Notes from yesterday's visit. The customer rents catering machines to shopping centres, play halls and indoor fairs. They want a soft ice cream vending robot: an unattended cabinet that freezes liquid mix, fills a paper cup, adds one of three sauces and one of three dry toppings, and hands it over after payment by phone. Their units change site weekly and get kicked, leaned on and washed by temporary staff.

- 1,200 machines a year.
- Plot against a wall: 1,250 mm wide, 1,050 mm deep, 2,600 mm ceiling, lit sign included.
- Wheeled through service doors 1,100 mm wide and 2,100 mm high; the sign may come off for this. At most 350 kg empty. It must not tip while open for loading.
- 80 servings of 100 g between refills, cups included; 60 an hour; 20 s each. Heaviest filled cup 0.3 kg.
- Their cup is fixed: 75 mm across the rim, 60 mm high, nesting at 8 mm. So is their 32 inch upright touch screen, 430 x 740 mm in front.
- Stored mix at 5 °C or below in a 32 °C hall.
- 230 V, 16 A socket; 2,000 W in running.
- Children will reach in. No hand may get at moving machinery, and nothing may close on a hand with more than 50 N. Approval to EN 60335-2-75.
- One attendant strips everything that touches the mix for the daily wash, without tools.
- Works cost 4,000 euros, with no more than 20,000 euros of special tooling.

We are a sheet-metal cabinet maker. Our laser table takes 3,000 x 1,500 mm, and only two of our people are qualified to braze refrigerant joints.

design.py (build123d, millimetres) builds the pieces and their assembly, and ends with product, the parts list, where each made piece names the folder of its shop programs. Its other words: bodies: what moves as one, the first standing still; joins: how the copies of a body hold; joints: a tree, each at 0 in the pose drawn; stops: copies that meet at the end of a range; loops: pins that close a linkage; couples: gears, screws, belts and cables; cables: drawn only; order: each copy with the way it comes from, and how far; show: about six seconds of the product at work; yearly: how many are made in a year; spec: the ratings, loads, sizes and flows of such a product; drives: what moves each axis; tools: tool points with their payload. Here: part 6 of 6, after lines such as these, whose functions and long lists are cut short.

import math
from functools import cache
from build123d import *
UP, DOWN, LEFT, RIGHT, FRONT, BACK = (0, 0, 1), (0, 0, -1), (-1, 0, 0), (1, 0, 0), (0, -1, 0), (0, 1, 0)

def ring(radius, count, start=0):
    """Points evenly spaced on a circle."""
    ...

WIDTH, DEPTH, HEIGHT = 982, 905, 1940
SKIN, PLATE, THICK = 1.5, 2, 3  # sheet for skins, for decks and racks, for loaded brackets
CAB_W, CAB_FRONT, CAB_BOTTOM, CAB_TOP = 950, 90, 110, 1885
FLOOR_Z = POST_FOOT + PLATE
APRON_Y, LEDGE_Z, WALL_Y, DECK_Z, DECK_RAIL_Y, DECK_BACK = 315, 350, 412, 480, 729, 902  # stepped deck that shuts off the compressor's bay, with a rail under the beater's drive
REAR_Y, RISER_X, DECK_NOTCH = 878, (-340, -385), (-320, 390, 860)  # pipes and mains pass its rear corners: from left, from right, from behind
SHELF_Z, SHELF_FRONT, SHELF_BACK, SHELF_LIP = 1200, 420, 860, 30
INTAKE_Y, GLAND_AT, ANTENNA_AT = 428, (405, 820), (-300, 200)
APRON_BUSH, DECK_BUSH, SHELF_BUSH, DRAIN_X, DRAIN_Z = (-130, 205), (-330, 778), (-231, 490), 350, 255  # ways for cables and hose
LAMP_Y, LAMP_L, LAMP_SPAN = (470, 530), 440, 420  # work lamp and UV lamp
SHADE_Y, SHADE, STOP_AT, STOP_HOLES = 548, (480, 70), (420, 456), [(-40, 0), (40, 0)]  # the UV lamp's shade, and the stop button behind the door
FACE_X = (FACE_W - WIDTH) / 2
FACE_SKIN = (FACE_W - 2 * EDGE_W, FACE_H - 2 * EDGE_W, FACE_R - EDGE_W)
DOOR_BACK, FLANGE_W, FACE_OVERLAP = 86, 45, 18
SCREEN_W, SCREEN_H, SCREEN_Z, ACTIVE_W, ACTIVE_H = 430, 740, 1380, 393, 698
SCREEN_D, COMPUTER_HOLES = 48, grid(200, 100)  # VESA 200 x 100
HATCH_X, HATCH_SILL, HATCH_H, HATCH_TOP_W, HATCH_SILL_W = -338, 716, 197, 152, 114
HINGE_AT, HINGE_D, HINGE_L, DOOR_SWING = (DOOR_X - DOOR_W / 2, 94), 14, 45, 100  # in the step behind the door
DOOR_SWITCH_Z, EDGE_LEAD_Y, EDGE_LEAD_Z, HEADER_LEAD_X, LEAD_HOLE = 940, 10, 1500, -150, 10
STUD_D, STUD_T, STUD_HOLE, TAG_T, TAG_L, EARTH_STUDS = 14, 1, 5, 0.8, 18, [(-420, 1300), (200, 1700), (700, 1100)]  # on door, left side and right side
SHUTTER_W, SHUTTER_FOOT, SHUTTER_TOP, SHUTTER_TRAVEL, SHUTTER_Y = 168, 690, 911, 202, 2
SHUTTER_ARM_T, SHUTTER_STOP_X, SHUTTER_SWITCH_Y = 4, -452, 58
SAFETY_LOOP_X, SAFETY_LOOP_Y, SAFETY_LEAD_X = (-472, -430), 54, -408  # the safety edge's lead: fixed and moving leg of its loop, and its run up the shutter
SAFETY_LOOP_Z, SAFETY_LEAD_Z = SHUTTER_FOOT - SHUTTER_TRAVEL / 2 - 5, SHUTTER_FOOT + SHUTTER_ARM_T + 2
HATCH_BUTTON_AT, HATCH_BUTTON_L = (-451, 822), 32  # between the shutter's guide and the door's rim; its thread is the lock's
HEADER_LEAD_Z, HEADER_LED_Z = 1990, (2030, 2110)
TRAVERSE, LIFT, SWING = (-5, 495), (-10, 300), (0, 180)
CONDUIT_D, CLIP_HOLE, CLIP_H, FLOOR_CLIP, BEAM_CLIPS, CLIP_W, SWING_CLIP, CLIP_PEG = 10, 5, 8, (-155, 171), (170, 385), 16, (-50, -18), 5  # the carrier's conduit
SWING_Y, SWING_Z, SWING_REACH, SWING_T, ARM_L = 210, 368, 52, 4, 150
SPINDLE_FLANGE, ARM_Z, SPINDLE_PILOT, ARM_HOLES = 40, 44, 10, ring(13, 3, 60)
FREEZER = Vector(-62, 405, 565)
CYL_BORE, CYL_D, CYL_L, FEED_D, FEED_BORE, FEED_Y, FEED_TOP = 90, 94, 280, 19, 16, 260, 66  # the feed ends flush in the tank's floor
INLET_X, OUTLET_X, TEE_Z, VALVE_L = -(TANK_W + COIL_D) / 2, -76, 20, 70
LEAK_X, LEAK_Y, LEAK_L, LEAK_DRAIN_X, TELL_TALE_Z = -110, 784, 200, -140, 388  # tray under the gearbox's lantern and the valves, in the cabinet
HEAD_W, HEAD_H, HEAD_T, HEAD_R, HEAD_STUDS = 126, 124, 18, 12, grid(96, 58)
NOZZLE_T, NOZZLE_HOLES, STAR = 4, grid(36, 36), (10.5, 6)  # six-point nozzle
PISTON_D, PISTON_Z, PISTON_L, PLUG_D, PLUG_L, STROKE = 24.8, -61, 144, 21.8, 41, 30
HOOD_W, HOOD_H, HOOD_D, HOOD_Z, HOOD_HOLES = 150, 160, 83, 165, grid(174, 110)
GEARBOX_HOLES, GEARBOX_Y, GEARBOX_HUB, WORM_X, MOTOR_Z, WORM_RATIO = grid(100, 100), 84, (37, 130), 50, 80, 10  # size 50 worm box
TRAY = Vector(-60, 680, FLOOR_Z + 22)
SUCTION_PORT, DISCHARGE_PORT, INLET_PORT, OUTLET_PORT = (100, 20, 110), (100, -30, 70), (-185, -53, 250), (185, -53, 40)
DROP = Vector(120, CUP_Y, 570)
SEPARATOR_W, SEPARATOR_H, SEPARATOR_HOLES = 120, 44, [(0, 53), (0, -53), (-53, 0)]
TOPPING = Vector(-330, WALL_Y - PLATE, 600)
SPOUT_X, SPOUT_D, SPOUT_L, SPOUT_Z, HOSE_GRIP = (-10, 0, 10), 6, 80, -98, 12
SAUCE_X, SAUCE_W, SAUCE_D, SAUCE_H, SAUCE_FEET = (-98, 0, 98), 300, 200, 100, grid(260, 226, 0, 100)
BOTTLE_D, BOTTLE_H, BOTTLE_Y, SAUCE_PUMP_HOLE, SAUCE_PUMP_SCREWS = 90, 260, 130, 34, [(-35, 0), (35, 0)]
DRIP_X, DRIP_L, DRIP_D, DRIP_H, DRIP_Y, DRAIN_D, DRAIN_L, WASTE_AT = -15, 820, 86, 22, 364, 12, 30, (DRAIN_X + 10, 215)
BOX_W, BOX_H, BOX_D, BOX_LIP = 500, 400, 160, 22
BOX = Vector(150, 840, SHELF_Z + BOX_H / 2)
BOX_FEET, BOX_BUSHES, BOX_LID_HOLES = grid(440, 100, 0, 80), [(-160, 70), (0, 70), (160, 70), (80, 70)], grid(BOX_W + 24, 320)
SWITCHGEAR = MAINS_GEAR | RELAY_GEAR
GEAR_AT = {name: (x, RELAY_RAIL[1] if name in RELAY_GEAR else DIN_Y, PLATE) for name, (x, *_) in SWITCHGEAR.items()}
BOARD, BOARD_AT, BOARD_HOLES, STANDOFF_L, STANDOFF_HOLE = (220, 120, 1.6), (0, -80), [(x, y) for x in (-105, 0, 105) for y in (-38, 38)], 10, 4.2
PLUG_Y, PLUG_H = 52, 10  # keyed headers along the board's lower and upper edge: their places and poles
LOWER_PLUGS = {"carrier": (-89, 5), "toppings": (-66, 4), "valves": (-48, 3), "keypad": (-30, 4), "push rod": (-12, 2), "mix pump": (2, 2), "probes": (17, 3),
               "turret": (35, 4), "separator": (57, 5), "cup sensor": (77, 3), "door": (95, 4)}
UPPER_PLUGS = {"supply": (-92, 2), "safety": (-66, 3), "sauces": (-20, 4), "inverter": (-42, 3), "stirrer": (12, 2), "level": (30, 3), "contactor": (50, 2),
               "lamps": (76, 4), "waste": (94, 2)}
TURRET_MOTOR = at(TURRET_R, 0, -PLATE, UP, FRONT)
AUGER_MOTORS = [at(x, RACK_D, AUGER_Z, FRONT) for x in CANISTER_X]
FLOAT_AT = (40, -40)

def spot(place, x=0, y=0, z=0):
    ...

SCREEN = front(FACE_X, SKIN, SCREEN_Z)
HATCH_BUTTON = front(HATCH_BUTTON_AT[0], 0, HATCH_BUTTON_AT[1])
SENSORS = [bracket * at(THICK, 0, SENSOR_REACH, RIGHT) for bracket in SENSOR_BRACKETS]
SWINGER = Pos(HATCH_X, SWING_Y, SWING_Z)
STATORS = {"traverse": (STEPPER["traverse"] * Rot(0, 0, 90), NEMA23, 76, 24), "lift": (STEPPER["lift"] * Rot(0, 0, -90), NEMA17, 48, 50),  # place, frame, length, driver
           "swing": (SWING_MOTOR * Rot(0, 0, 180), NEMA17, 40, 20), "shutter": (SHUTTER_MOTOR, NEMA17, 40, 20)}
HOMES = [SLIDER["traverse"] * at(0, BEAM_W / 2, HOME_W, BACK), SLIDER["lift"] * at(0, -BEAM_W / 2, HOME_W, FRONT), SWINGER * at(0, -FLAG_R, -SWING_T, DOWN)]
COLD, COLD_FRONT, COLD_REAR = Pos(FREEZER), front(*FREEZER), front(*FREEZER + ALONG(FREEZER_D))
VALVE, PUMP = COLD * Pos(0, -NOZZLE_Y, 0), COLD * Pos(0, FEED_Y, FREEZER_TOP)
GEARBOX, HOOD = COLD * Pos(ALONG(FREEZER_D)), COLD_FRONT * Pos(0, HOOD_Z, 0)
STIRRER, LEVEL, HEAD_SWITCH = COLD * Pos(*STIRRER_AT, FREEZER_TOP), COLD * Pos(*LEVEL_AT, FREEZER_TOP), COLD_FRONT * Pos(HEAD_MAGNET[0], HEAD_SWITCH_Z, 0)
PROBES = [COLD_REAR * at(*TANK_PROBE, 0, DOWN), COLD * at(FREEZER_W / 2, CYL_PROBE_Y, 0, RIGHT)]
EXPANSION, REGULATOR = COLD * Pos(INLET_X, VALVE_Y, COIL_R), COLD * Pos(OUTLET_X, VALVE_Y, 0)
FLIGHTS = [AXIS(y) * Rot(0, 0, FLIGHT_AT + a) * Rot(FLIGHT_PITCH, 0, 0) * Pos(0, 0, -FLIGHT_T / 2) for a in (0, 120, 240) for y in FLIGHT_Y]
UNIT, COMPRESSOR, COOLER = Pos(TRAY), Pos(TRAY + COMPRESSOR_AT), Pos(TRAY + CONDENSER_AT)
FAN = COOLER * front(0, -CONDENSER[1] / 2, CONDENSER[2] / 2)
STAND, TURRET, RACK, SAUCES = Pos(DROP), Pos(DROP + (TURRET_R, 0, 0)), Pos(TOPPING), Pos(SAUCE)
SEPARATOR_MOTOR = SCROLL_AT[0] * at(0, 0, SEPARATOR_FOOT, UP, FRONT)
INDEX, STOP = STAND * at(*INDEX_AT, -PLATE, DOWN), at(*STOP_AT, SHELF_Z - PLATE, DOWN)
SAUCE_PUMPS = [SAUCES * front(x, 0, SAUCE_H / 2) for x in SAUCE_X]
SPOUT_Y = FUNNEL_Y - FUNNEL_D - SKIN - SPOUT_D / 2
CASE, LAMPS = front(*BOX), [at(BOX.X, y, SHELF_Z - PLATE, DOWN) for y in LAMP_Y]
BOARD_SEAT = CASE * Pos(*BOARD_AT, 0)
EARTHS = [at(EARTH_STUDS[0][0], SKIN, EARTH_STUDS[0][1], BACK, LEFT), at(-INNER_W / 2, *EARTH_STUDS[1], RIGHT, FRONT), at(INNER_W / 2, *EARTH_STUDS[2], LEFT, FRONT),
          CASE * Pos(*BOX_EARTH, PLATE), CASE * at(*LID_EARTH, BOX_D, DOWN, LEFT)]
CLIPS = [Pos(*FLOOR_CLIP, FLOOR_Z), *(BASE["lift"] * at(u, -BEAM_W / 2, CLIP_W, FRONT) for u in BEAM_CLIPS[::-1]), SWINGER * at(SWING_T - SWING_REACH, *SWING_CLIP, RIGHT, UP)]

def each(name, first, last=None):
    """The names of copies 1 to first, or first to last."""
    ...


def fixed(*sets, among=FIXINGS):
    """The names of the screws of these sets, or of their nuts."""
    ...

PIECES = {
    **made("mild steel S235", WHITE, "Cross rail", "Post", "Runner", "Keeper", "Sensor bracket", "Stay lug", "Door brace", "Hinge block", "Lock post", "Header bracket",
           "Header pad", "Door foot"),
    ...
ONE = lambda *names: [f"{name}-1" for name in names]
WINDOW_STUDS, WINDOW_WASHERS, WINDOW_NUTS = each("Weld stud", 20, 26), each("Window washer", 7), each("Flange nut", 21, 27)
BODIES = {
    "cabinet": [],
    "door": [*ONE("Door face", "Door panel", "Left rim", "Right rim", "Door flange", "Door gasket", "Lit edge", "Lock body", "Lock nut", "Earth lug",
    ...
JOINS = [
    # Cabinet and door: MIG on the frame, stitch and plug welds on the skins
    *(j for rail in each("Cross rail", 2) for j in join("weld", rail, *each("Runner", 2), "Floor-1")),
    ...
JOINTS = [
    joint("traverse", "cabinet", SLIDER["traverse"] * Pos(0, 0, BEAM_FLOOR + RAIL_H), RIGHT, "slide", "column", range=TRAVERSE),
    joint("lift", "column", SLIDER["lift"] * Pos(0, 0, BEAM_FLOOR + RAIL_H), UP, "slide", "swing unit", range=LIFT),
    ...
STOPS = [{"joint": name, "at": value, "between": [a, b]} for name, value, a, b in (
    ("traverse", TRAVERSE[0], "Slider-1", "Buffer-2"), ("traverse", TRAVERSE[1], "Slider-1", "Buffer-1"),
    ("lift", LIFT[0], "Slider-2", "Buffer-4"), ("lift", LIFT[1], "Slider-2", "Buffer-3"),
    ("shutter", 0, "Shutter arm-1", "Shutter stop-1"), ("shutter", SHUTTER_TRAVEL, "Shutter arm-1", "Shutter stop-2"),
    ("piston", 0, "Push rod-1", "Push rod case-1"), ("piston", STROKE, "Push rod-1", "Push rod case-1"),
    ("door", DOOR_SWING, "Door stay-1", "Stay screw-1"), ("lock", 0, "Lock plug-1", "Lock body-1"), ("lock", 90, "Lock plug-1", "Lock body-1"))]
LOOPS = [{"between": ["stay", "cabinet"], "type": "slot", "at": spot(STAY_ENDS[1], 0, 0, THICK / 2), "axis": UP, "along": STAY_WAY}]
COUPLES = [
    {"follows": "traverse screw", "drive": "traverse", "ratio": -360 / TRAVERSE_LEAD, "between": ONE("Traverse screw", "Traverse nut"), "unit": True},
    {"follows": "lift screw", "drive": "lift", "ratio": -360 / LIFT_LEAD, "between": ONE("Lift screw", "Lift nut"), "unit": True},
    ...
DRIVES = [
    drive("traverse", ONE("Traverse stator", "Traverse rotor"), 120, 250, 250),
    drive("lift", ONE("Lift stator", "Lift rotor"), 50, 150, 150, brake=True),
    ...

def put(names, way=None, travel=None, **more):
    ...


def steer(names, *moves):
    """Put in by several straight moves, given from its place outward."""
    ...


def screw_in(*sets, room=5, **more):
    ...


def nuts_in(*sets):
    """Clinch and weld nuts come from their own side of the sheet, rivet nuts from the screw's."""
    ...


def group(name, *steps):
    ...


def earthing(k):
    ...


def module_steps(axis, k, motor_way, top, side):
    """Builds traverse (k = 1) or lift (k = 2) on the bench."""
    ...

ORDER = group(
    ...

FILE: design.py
    group("cup dispenser", put("Cup stand-1"), put(each("Flush stud", 3, 5), UP, 20), put("Small bush-2", BACK, 30),
          put([*ONE("Separator housing", "Ring gear", "Separator motor", "Separator shaft"), *each("Scroll", 4)], DOWN, 100),
          put(each("Flange nut", 18, 20), DOWN, 50), put(ONE("Turret motor", "Turret shaft"), DOWN, 120), screw_in("turret motor"), put("Index switch-1", DOWN, 100),
          put("Switch nut-1", UP, 10), put("Turret bearing-1", UP, 30), put("Turret hub-1", UP, 30), put("Hub screw-1", FRONT, 30), put("@turret", UP, 30),
          screw_in("turret", room=280)),
    steer("@cup dispenser", (UP, 5), (FRONT, 500)), screw_in("cup stand"), put(each("Cup stack", 5), UP, 290), put("Next cups-1", UP, 380),
    group("sauces", put("Sauce rack-1"), nuts_in("sauce pumps"),
          [put([f"Sauce pump-{k}", f"Sauce rotor-{k}"], FRONT, 80) for k in (1, 2, 3)], screw_in("sauce pumps")),
    steer("@sauces", (UP, 5), (FRONT, 650)), screw_in("sauce rack", room=110), steer(each("Sauce bottle", 3), (UP, 110), (FRONT, 600)),
    # Beater, head and draw valve
    group("beater", put("Beater shaft-1"), [put(f"Spider-{k}", FRONT, 280) for k in (4, 3, 2, 1)],
          [put(each("Beater flight", k + 1, k + 4), tuple(Plane(FLIGHTS[k]).x_dir), 40) for k in (0, 4, 8)], put(each("Scraper", 3), FRONT, 280),
          put("Shaft seal-1", BACK, 80)),
    put("@beater", FRONT, 700),
    group("piston", put("Piston-1"), put("Piston ring-1", DOWN, 60), put("Plug ring-1", DOWN, 20)),
    group("head", put("Head-1"), put("Magnet-1", UP, 10), put([*each("Insert", 4), "Nozzle ring-1"], DOWN, 20), put("Head ring-1", BACK, 20), put("@piston", UP, 140),
          put("Nozzle-1", DOWN, 20), screw_in("nozzle")),
    put("@head", FRONT, 400), put(each("Hand nut", 4), FRONT, 30),
    put(ONE("Push rod case", "Push rod"), FRONT, 400), screw_in("push rod"), group("pin", put("Piston pin-1"), put("Pin ring-1", RIGHT, 10)), put("@pin", LEFT, 35),
    group("keypad", put("Keypad hood-1"), put("Small bush-1", LEFT, 30), put("Keypad-1", FRONT, 20), screw_in("keypad")), put("@keypad", FRONT, 400), screw_in("hood"),
    group("lid", put("Tank lid-1"), put("Lid pad-1", DOWN, 30)), steer("@lid", (UP, 30), (FRONT, 600)),
    # The carrier
    module_steps("traverse", 1, RIGHT, FRONT, DOWN), module_steps("lift", 2, UP, RIGHT, FRONT),
    group("swing motor", put(ONE("Swing stator", "Swing rotor")), put("Swing pinion-1", UP, 30), put("Pinion screw-1", RIGHT, 20)),
    group("swing gear", put("Swing housing-1"), [put([f"Swing bearing outer-{k}", f"Swing bearing inner-{k}"], UP, 30) for k in (1, 2)], put("Swing spindle-1", UP, 50),
          steer("Swing key-1", (RIGHT, 5), (DOWN, 30)), put("Swing wheel-1", DOWN, 30), put("Wheel washer-1", DOWN, 10), screw_in("swing wheel")),
    group("carrier", put("@traverse"), put("Column bracket-1", FRONT, 20), screw_in("traverse load"), put("@lift", FRONT, 100), screw_in("lift feet"),
          put("Swing bracket-1", RIGHT, 30), screw_in("lift load"), steer("@swing motor", (DOWN, 25), (FRONT, 100)), screw_in("swing motor"),
          put("Home switch-3", DOWN, 15), put(each("Conduit clip", 2, 3), FRONT, 20), put("Conduit clip-4", RIGHT, 10),
          put("@swing gear", UP, 30), screw_in("swing housing"), put("Cup arm-1", UP, 20), screw_in("arm"), put("Cup nest-1", DOWN, 20), screw_in("nest")),
    steer("@carrier", (FRONT, 20), (RIGHT, 60), (FRONT, 300)), screw_in("traverse feet"), put("Cup-1", UP, 70), put("Waste tank-1", FRONT, 250),
    # The door, with its header
    group("header back", put("Header back-1"), put(each("Header lamp", 2), FRONT, 20)),
    group("header front", put("Header frame-1"), put("Header face-1", FRONT, 20), put(ONE("Sign plaque", "Sign underline"), FRONT, 20)),
    group("door", put("Door face-1"), put([*each("Weld stud", 15), *WINDOW_STUDS], BACK, 20), put([*each("Sensor bracket", 3), "Shutter bracket-1"], BACK, 20),
          put("Face rim-1", BACK, 20), put("Face rim-2", BACK, 40),
          put("Door panel-1", BACK, 60), put("Left rim-1", BACK, 40), put("Right rim-1", BACK, 60), put(each("Door brace", 3), BACK, 60),
          put(["Stay lug-1", "Lock post-1", "Sensor bracket-6", *each("Header pad", 2), *each("Hinge block", 3)], BACK, 100), put("Door flange-1", BACK, 20),
          put("Door foot-1", DOWN, 60), put(each("Hinge socket", 3), BACK, 30), [steer(name, (BACK, 20), (DOWN, 25), (BACK, 100)) for name in ONE("Window tape", "Window")],
          put(WINDOW_WASHERS, BACK, 20), put(WINDOW_NUTS, BACK, 15), steer("Shutter switch-1", (UP, 20), (RIGHT, 40), (BACK, 100)),
          steer(each("Shutter stop", 2), (BACK, 18), (RIGHT, 40), (BACK, 100)), put("Photo sensor-1", RIGHT, 10),
          steer(each("Photo sensor", 2, 3), (LEFT, 8), (UP, 30), (RIGHT, 50), (BACK, 100)),
          put("Hatch button-1", FRONT, 60), steer("Lock nut-2", (BACK, 40), (RIGHT, 60), (BACK, 100)),
          group("shutter", put("Shutter-1"), put("Shutter arm-1", BACK, 10), put("Safety edge-1", UP, 10)),
          steer("Shutter guide-2", (BACK, 20), (RIGHT, 20), (BACK, 100)),
          steer("@shutter", (BACK, 0.6), (RIGHT, 4.8), (BACK, 17.5), (DOWN, 30), (RIGHT, 20), (BACK, 100)),
          put("Shutter guide-1", BACK, 100), put("Hatch guard-1", BACK, 100), put(each("Flange nut", 7, 12), BACK, 20),
          [put(name, BACK, 20) for name in earthing(1)],
          steer(ONE("Shutter stator", "Shutter screw", "Shutter nut"), (DOWN, 20), (BACK, 26), (RIGHT, 30), (BACK, 100)),
          [steer(fixed(key), (UP, 9), (BACK, 8), (RIGHT, 60), (BACK, 100)) for key in ("shutter motor", "shutter nut")],
          put(ONE("Screen", "Display"), BACK, 100), put(each("Flange nut", 6), BACK, 20), put("Computer-1", BACK, 50), screw_in("computer"),
          put(ONE("Lock body", "Lock plug"), RIGHT, 100), put("Lock nut-1", LEFT, 50), put("Lock cam-1", LEFT, 20), screw_in("lock cam"), put("Lead bush-1", UP, 20),
          steer("Lead bush-2", (LEFT, 30), (BACK, 100)),
          put("Lit edge-1", FRONT, 30), put("Door gasket-1", BACK, 20),
          put(each("Header bracket", 2), UP, 20), screw_in("header"), steer("@header back", (FRONT, 5), (UP, 220)), screw_in("header back"),
          steer("@header front", (FRONT, 4), (UP, 400)), screw_in("header front")),
    put("@door", UP, 50), put("Door stay-1", BACK, 150), steer("Shoulder screw-1", (UP, 12), (LEFT, 50), (DOWN, 13), (BACK, 100)),
    put("Friction washer-1", BACK, 60), [steer(name, (DOWN, 16), (BACK, 100)) for name in ("Friction washer-2", "Disc springs-1", "Stay screw-1")],
    put(["Back-1", *each("Service panel", 2)], BACK, 30), screw_in("back", "service panels"),
)["steps"]


# ---- Cables and hoses

def cable(d, *route, finish="black rubber"):
    """A cable through corner points, each rounded. Where the name of another body comes, it hangs free."""
    stretches, through = [], []
    for item in route if isinstance(route[0], str) else ("cabinet", *route):
        if isinstance(item, str):
            stretches.append((item, []))
        else:
            stretches[-1][1].append(Vector(item))
    for body, corners in stretches:
        ways = [(b - a).normalized() for a, b in zip(corners, corners[1:])]
        marks = [(corners[0], ways[0])]
        for corner, into, out in zip(corners[1:], ways, ways[1:]):
            reach = 3.4 * d * math.tan(math.radians(into.get_angle(out) / 2))
            marks += [(corner - into * reach, into), (corner + out * reach, out)] if reach > 0.5 else [(corner, out)]
        through += [[body, [round(v, 2) for v in point], [round(v, 4) for v in way]] for point, way in [*marks, (corners[-1], ways[-1])]]
    return {"d": d, "finish": finish, "through": through}


LOOM_Y, RUN_Z = BOX.Y - BOX_D + 18, SHELF_Z - 50  # in front of the switchgear; under the shelf


def terminal(name, upper=False, side=-1, y=LOOM_Y):
    """A terminal of the switchgear, and the corner in front of it."""
    x, _, h, d = SWITCHGEAR[name]
    point = spot(CASE, x + 7 * side, GEAR_AT[name][1] + (h / 2 - 7) * (1 if upper else -1), PLATE + d - 19)
    return [point, (point[0], y, point[2])]

def plug(name, y=LOOM_Y):
    """A header of the board, and the corner in front of it."""
    row, way = (LOWER_PLUGS, -1) if name in LOWER_PLUGS else (UPPER_PLUGS, 1)
    point = spot(BOARD_SEAT, row[name][0], way * PLUG_Y, STANDOFF_L + BOARD[2] + PLUG_H)
    return [point, (point[0], y, point[2])]


def leave(name, bush, slot, x, y, **where):
    """From a header or terminal down through one of the box's bushes, and under the shelf to x, y."""
    across = Vector(BOX.X + BOX_BUSHES[bush][0], BOX.Y - BOX_BUSHES[bush][1]) + ring(11.5, 7)[slot]
    start = terminal(name, **where) if name in SWITCHGEAR else plug(name, across.Y)
    z = RUN_Z - 7 * slot
    return [*start, (across.X, across.Y, SHELF_Z + 32), (across.X, across.Y, z), (x, y, z)]


def socket(axis, out, shift=0):
    """A stepper's socket, and the corner in front of it."""
    place, frame, length, driver = STATORS[axis]
    return [spot(place, shift, frame[0] / 2 + 6 + reach, 7 - length - driver) for reach in (0, out)]


def tail(sensor, out=12):
    return [spot(sensor, 0, 0, 20 + reach) for reach in (0, out)]


def lug(k):
    return [spot(EARTHS[k], 0, TAG_L + reach, STUD_T + TAG_T + 2.5) for reach in (0, 20)]


def can(motor, out, shift=0):
    """The end of a gear motor's can."""
    return [spot(motor, shift, 75 + reach, -13) for reach in (0, out)]


def clip(k, *reaches):
    """Points on the line through one of the conduit's clips."""
    return [spot(CLIPS[k], reach, 0, CLIP_H) for reach in reaches]


def run(start, *steps):
    """Goes on from the last of the points, each step setting the coordinates that it names."""
    points = list(start)
    for step in steps:
        points.append(tuple(step.get(axis, v) for axis, v in zip("xyz", points[-1])))
    return points


def back(points):
    return points[::-1]


X, Y, Z = (lambda v, axis=axis: {axis: v} for axis in "xyz")
EARTH, HOSE = "#7fb52c plastic", "white plastic"
AUGERS, PUMP_CANS = [RACK * motor for motor in AUGER_MOTORS], [pump * Pos(0, 0, -40) for pump in SAUCE_PUMPS]
RELAY_BOX, COMPUTER = COMPRESSOR * Pos(0, 112, 140), SCREEN * Pos(0, 0, -SCREEN_D - 14)

CONDUIT = [*run(socket("traverse", 110), X(FLOOR_CLIP[0] - 50), {"y": FLOOR_CLIP[1], "z": FLOOR_Z + CLIP_H}), *clip(0, -8, 8),
           "column", *back(run(clip(1, -8, 8, 50), X(FLOOR_CLIP[0] - 50)))]

# Supply: 230 V by a 2.5 mm2 cord and gland to the terminal block, then the 16 A, 30 mA breaker and the 16 A mains filter. The filter feeds the contactor
#   (compressor 5 A, fan 0.2 A), the inverter (7.6 A from the mains), the drive supply (1.6 A; 24 V 13 A) and the screen supply (0.6 A; 12 V 10 A):
#   Earth goes from the terminal block to studs on the cabinet, the box and its lid, by a strap to a stud on the door, and in their cables to compressor, fan and beater motor.
# Rails: the drive supply gives 24 V and 0 V to the board and to both relays. The board fuses the logic rail at 4 A, the drive rail at 7.5 A and the carrier's at 5 A,
#   and each switched output has a resettable fuse. The fuse block splits the 12 V: 7.5 A for computer and screen, 5 A for the lights.
# Stop: stop button, head switch and door switch lie in series on the safety relay, which cuts the drive rail and the inverter's safe-torque-off input.
#   The carrier relay, behind it, feeds carrier and UV lamp only while door and shutter are both shut and the hatch button,
#   whose two break contacts lie in the shutter switch's lead, isn't pressed. The door switch, pulled out for the wash, restores
#   the safety relay alone.
# Carrier: traverse (3 A), lift (1.7 A) and swing (1.5 A) have encoder and driver on the motor, chained on the carrier's rail and RS-485 from the "carrier" header;
#   the logic rail keeps the encoders counting. Each home switch goes to its motor's driver. The lift's driver lifts its spring brake, which holds 300 N.
# Door: the shutter's driver (1.5 A, limited to 30 N) hangs on the "door" header, and reads light beam, cup sensor, safety edge and hatch button; it homes on the upper buffer.
#   Pressed while the shutter isn't shut, the hatch button makes the driver open it.
#   The bus goes on to the computer (12 V), which feeds the screen, and switches the lit edge and the header's lamps. Each lead ends in a plug at its unit.
# Board: an H-bridge for the push rod (1 A); MOSFETs for mix pump (1.7 A), stirrer, three augers (0.5 A), three sauce pumps (0.4 A), turret, separator, two valves,
#   two lamps and the contactor's coil, which both pressure switches break; inputs for the probes of tank and cylinder, mix level, waste float, turret index,
#   the separator's cam and stack sensor, and the cup sensor.
# Cable ties on the fixed leads are left out
CABLES = [
    # Mains
    cable(9, *back(run([*terminal("Terminal block", y=740), (BOX.X + BOX_BUSHES[2][0], BOX.Y - BOX_BUSHES[2][1], SHELF_Z + 60)],
                       Z(1090), {"x": GLAND_AT[0], "y": REAR_Y, "z": 1000}, Z(380), {"y": GLAND_AT[1], "z": 280}, Z(FLOOR_Z + 10), Z(FLOOR_Z - 25), Z(60),
                       Y(DEPTH - 10)))),
    *(cable(4, *terminal(a, up, 1), *back(terminal(b, up)), finish="#8a5a2b plastic") for a, b, up in (
        ("Terminal block", "Breaker", True), ("Breaker", "Mains filter", False), ("Mains filter", "Contactor", True),
        ("Contactor", "Inverter", True), ("Inverter", "Drive supply", True), ("Drive supply", "Screen supply", True))),
    cable(4, *leave("Terminal block", 2, 0, *lug(2)[1][:2], side=1), lug(2)[0], finish=EARTH),
    cable(4, *run(terminal("Terminal block", side=1, y=BOX.Y - 60), Z(lug(3)[1][2] + 15), {"x": lug(3)[1][0], "y": lug(3)[1][1]}), lug(3)[0], finish=EARTH),
    cable(4, *run(terminal("Terminal block", side=1, y=BOX.Y - 90), {"x": lug(4)[1][0], "y": lug(4)[1][1], "z": lug(4)[1][2] + 30}), lug(4)[0], finish=EARTH),
    cable(4, *run(lug(1), {"x": -420, "y": 160, "z": 1620}, Z(1590)), "door", *back(run(lug(0), {"y": 50, "z": 1380}, Z(1400))), finish=EARTH),
    cable(7, *run(leave("Contactor", 2, 3, DECK_BUSH[0] + 9, DECK_BUSH[1] - 4), Z(420), {"x": spot(RELAY_BOX)[0], "y": spot(RELAY_BOX)[1], "z": 360}, Z(spot(RELAY_BOX)[2]))),
    cable(5, *run([spot(RELAY_BOX, 20)], Z(spot(FAN)[2] + 25), X(spot(FAN)[0]), Y(spot(FAN, 0, 0, 70)[1]))),
    cable(7, *run(leave("Inverter", 2, 4, *spot(GEARBOX, WORM_X + 100, GEARBOX_Y)[:2]), Z(spot(GEARBOX, 0, 0, MOTOR_Z + 134)[2]))),
    # In the box
    cable(5, *terminal("Drive supply"), *back(plug("supply")), finish="red plastic"),
    cable(5, *terminal("Drive supply", False, 1), *back(terminal("Safety relay", True, 1)), finish="red plastic"),
    cable(5, *terminal("Safety relay"), *back(plug("safety")), finish="red plastic"),
    cable(4, *terminal("Safety relay", y=LOOM_Y - 8), *back(terminal("Carrier relay", True, y=LOOM_Y - 8)), finish="red plastic"),
    cable(4, *terminal("Carrier relay", True, 1), *back(plug("safety")), finish="red plastic"),
    cable(4, *terminal("Screen supply"), *back(terminal("Fuse block", True)), finish="red plastic"),
    cable(3, *terminal("Safety relay", True), *back(terminal("Inverter", False, 1))),
    cable(3, *terminal("Inverter", False, 1, LOOM_Y + 12), *back(plug("inverter", LOOM_Y + 12))),
    cable(3, *terminal("Contactor", False, 1), *back(plug("contactor"))),
    cable(3, *run(leave("Safety relay", 2, 6, spot(SENSORS[4])[0], 700, side=1), Y(160), Z(DOOR_SWITCH_Z)), tail(SENSORS[4])[0]),
    cable(3, *run(leave("Carrier relay", 0, 0, 60, 715, side=1), X(spot(SENSORS[4])[0] - 4), Y(600), Z(1104), Y(164), Z(DOOR_SWITCH_Z)), tail(SENSORS[4])[0]),
    cable(4, *leave("Safety relay", 3, 0, STOP_AT[0], 700, side=1), (STOP_AT[0], STOP_AT[1] + 28, RUN_Z)),
    cable(3, *run(leave("Safety relay", 3, 5, FREEZER.X - 120, 368, side=1), Z(spot(HOOD)[2]), X(FREEZER.X - 45), Z(spot(HOOD)[2] - 45), Y(FREEZER.Y - 8),
                  X(spot(HEAD_SWITCH)[0]), Z(spot(HEAD_SWITCH, 0, 7)[2]))),
    cable(3, *run(leave("Contactor", 2, 1, 420, REAR_Y, side=1), Z(400), Y(740), {"x": spot(COOLER, OUTLET_PORT[0])[0], "z": TRAY.Z + 120}, Y(spot(COOLER, 0, -73)[1]))),
    cable(3, *run(leave("Contactor", 3, 2, -250, spot(REGULATOR, 0, VALVE_L / 2)[1], side=1), Z(spot(REGULATOR)[2] - 20), X(spot(REGULATOR)[0] - 50))),
    # Carrier
    cable(7, *run(leave("carrier", 0, 3, DECK_BUSH[0] - 9, DECK_BUSH[1]), Z(420), {"x": -430, "z": 300}, Z(APRON_BUSH[1] + 8), Y(450), X(APRON_BUSH[0]), Y(278),
                  X(socket("traverse", 0)[0][0])), socket("traverse", 0)[0]),
    # A corrugated conduit rolls along the floor under the traverse, and stands in a bow beside the lift; it is clipped at both ends of each loop
    cable(CONDUIT_D, *CONDUIT, *clip(2, 8, -8), "swing unit", *run(clip(3, 150, 8, -8), Z(socket("swing", 0)[0][2])), *back(socket("swing", 40))),
    cable(5, *CONDUIT, *run(clip(2, 8, -8), {"y": 150, "z": 620}, Z(socket("lift", 0)[0][2] - 40)), *back(socket("lift", 24))),
    cable(3, *run(tail(HOMES[0], 16), X(socket("traverse", 0)[0][0])), socket("traverse", 0, -5)[0]),
    cable(3, "column", *run(tail(HOMES[1], 22), Z(770)), *back(socket("lift", 46, -5))),
    cable(3, "swing unit", *run(tail(HOMES[2], 14), {"y": 160, "z": 322}), *back(socket("swing", 22, -5))),
    # Freezer
    cable(4, *run(leave("keypad", 0, 6, FREEZER.X - 105, 363), Z(spot(HOOD)[2] + 4), X(FREEZER.X - 40), Y(spot(HOOD, 0, 0, HOOD_D - 10)[1]))),
    cable(4, *run(leave("push rod", 1, 5, FREEZER.X - 112, 365), Z(spot(HOOD)[2] - 4), X(FREEZER.X - 20))),
    cable(5, *run(leave("mix pump", 1, 4, *spot(PUMP)[:2]), Z(spot(PUMP, 0, 0, 104)[2]))),
    *(cable(3, *leave("probes", 1, slot, *tail(probe, 20)[1][:2]), *back(tail(probe, 20))) for slot, probe in zip((3, 2), PROBES)),
    cable(3, *run(leave("stirrer", 3, 3, *spot(STIRRER)[:2]), Z(spot(STIRRER, 0, 0, 70)[2]))),
    cable(3, *leave("level", 3, 4, *spot(LEVEL)[:2]), tail(LEVEL)[0]),
    *(cable(3, *run(leave("valves", 0, 1, x, spot(EXPANSION, 0, VALVE_L / 2)[1]), Z(spot(EXPANSION)[2] + z), X(spot(EXPANSION)[0] - 42))) for x, z in ((-228, 8), (-236, -20))),
    cable(3, *run(leave("waste", 3, 6, 455, 690), Z(1060), Y(WASTE_AT[1] + FLOAT_AT[1]), Z(330), X(WASTE_AT[0] + FLOAT_AT[0]), Z(FLOOR_Z + 140))),
    # Dispensers and lamps
    cable(5, *leave("toppings", 0, 4, *can(AUGERS[2], 0)[0][:2]), can(AUGERS[2], 0)[0]),
    *(cable(3, *can(AUGERS[k], 25, -6), *back(can(AUGERS[k - 1], 25, 6))) for k in (2, 1)),
    cable(4, *run(leave("turret", 1, 6, 252, 560), Z(525), Y(440), {"x": 310, "z": 555}), *back(can(STAND * TURRET_MOTOR, 31))),
    cable(3, *run(leave("separator", 1, 0, 238, 560), Z(521), Y(492)), *back(can(SEPARATOR_MOTOR, 22))),
    cable(3, *run(leave("cup sensor", 1, 1, 245, 570), Z(532), Y(430), {"x": 297, "y": 395, "z": 490}), *back(tail(SENSORS[3], 29))),
    cable(3, *run(leave("turret", 3, 1, 246, 578), Z(517), Y(spot(INDEX)[1]), X(spot(INDEX)[0])), tail(INDEX)[0]),
    cable(2, *run([spot(STAND, -2, SEPARATOR_W / 2 + 6, -23)], X(DROP.X + 20), {"x": 215, "y": 440, "z": 511}, X(250)), *back(can(SEPARATOR_MOTOR, 17, -6))),
    cable(4, *run(leave("sauces", 0, 5, *SHELF_BUSH), Z(spot(PUMP_CANS[2])[2])), spot(PUMP_CANS[2], -16)),
    *(cable(3, spot(PUMP_CANS[k], -15, 5), spot(PUMP_CANS[k - 1], 15, 5)) for k in (2, 1)),
    cable(4, *run(leave("lamps", 2, 5, BOX.X + 170, LAMP_Y[1]), Z(SHELF_Z - PLATE - 22))),
    cable(3, spot(LAMPS[0], 150, -13, 10), spot(LAMPS[1], 150, 13, 10)),
    *(cable(SPOUT_D + 2, *run([spot(SAUCES, x, BOTTLE_Y, BOTTLE_H + 12)], Z(SHELF_Z + BOTTLE_H + 50), {"x": spot(pump, -18)[0], "y": spot(pump, 0, 0, 12)[1]},
          Z(spot(pump, 0, 40)[2])), finish=HOSE)
      for x, pump in zip(SAUCE_X, SAUCE_PUMPS)),
    *(cable(SPOUT_D + 2, *run([spot(pump, 18, 40, 12)], Z(SHELF_Z + 125), {"x": TOPPING.X + x, "y": TOPPING.Y + SPOUT_Y}, Z(TOPPING.Z + SPOUT_Z + SPOUT_L)), finish=HOSE)
      for x, pump in zip(SPOUT_X, SAUCE_PUMPS)),
    cable(DRAIN_D + 4, *run([(DRAIN_X, DRIP_Y, LEDGE_Z + SKIN - DRAIN_L)], Z(DRAIN_Z), Y(WASTE_AT[1] + 90)), finish=HOSE),
    cable(DRAIN_D + 4, *run([(LEAK_DRAIN_X, LEAK_Y, DECK_Z + SKIN - DRAIN_L)], Z(TELL_TALE_Z + 8), {"y": WALL_Y - 12, "z": TELL_TALE_Z}), finish=HOSE),
    # Door
    cable(6, *run(leave("door", 2, 2, -452, 700), Y(200), {"x": -426, "y": 150}, Z(1070)), "door", *back(run(socket("shutter", 24), {"x": -425, "z": 450}, Z(760)))),
    cable(3, *run(leave("Carrier relay", 0, 0, -460, 690), Y(190), {"x": -420, "y": 145}, Z(1040)), "door", *back(run(tail(SENSORS[5], 40), {"x": -430, "y": 66, "z": 800}, Z(840)))),
    cable(6, *run(leave("Fuse block", 0, 2, -440, 400), Y(170), Z(1400), {"x": -415, "y": 150, "z": 1640}, Z(1690)), "door",
          *back(run([spot(COMPUTER, -90, 30)], X(-300), Z(1720), X(-340)))),
    cable(3, *run([(*ANTENNA_AT, CAB_TOP - 10)], Z(1780), {"x": -420, "y": 150}, Z(1740)), "door", *back(run([spot(COMPUTER, -90, 0)], X(-395), Z(1430)))),
    cable(3, "door", *run([spot(COMPUTER, -90, -30)], X(-432), {"y": 78, "z": 1100}, Z(450)), *back(socket("shutter", 13))),
    cable(5, "door", *run([spot(COMPUTER, 0, -58, -4)], Z(SCREEN_Z - 100), Y(SKIN + SCREEN_D))),
    cable(3, "door", *run([spot(COMPUTER, 90, 30)], X(170), {"y": EDGE_LEAD_Y, "z": EDGE_LEAD_Z}, X(FACE_X + FACE_SKIN[0] / 2))),
    cable(3, "door", *run([(HEADER_LEAD_X, 70, SCREEN_Z + 58)], {"y": DOOR_BACK - SKIN - 9, "z": 1700}, Z(HEADER_LEAD_Z), Y(52), {"y": 59, "z": HEADER_LED_Z[0] - 6})),
    cable(2, "door", (0, 59, HEADER_LED_Z[0] + 6), (0, 59, HEADER_LED_Z[1] - 6)),
    cable(3, "door", *run(tail(SENSORS[0]), Y(14), Z(945), {"x": -430, "y": 62}, Z(450)), *back(socket("shutter", 13, 5))),
    *(cable(3, "door", *run(tail(sensor, 9), Y(y), Z(640), {"x": -450, "z": 560}, Z(450)), *back(socket("shutter", 13, -5)))
      for sensor, y in zip(SENSORS[1:3], (79, 75))),
    cable(3, "door", *run([spot(HATCH_BUTTON, 4, 0, -HATCH_BUTTON_L)], {"x": -442, "y": 74}), *back(socket("shutter", 17, -2))),
    cable(3, "door", *run([spot(HATCH_BUTTON, -4, 0, -HATCH_BUTTON_L)], Y(SHUTTER_SWITCH_Y), Z(765)), tail(SENSORS[5])[0]),
    # The safety edge's lead hangs in a loop from the shutter switch's bracket to the shutter's arm, behind the screw and clear of the rising cup arm
    cable(2, "door", *run(socket("shutter", 13, 3), {"x": -450, "z": 450}, Z(560), {"x": SAFETY_LOOP_X[0], "z": 640}, Z(SAFETY_LEAD_Z), Y(SAFETY_LOOP_Y), Z(SAFETY_LOOP_Z)),
          "shutter", *run([(SAFETY_LOOP_X[1], SAFETY_LOOP_Y, SAFETY_LOOP_Z)], Z(SAFETY_LEAD_Z), {"x": SAFETY_LEAD_X, "y": 9}, Z(SHUTTER_TOP - 20),
                          {"y": SHUTTER_Y + 3, "z": SHUTTER_TOP})),
]

# One serving takes 14.3 s from the drop hole, where the carrier waits: cup 1, traverses 1.8, draw 5, topping 1, swing 1, lift 2, shutter 2.5.
SHOW = [{"move": {"lock": 90}, "seconds": 0.2},
        {"move": {"door": DOOR_SWING, "swing": SWING[1]}, "seconds": 0.9},
        {"move": {"traverse": DROP.X - HATCH_X, "beater": 360, "fan": 720, "stirrer": 360}, "seconds": 0.8},
        {"move": {"separator": 360}, "seconds": 0.3},
        {"move": {"traverse": FREEZER.X - HATCH_X, "lift": 25}, "seconds": 0.5},
        {"move": {"piston": STROKE, "beater": 1080, "mix pump": 720, "lift": 0}, "seconds": 0.7},
        {"move": {"piston": 0, "traverse": TOPPING.X - HATCH_X}, "seconds": 0.6},
        {"move": {"auger 2": 360, "sauce pump 2": 720}, "seconds": 0.3},
        {"move": {"swing": 0, "traverse": 0}, "seconds": 0.5},
        {"move": {"lift": 220, "door": 0}, "seconds": 0.8},
        {"move": {"lift": LIFT[1], "lock": 0}, "seconds": 0.3},
        {"move": {"shutter": SHUTTER_TRAVEL}, "seconds": 0.6}]

product = {
    "name": "Soft ice cream vending robot",
    "yearly": 1200,
    "pieces": PIECES, "bodies": BODIES, "joins": JOINS, "joints": JOINTS, "stops": STOPS, "loops": LOOPS, "couples": COUPLES, "drives": DRIVES,
    "tools": [{"on": "Cup arm-1", "at": spot(SWINGER, 0, -ARM_L, ARM_Z), "payload_kg": 0.3}],
    "cables": CABLES, "order": ORDER, "show": SHOW,
    "spec": {"size": [None, DEPTH, None], "grams": 312000, "volts": 230, "watts": 2000,
             "flows": [{"of": "soft ice cream", "bar": 1, "in": spot(COLD, 0, FEED_Y, CYL_BORE / 2 + 15), "out": spot(VALVE, 0, 0, -HEAD_H / 2 - NOZZLE_T / 2),
                        "open": {"piston": STROKE}, "shut": {"piston": 0}, "bore": 8}]},
}
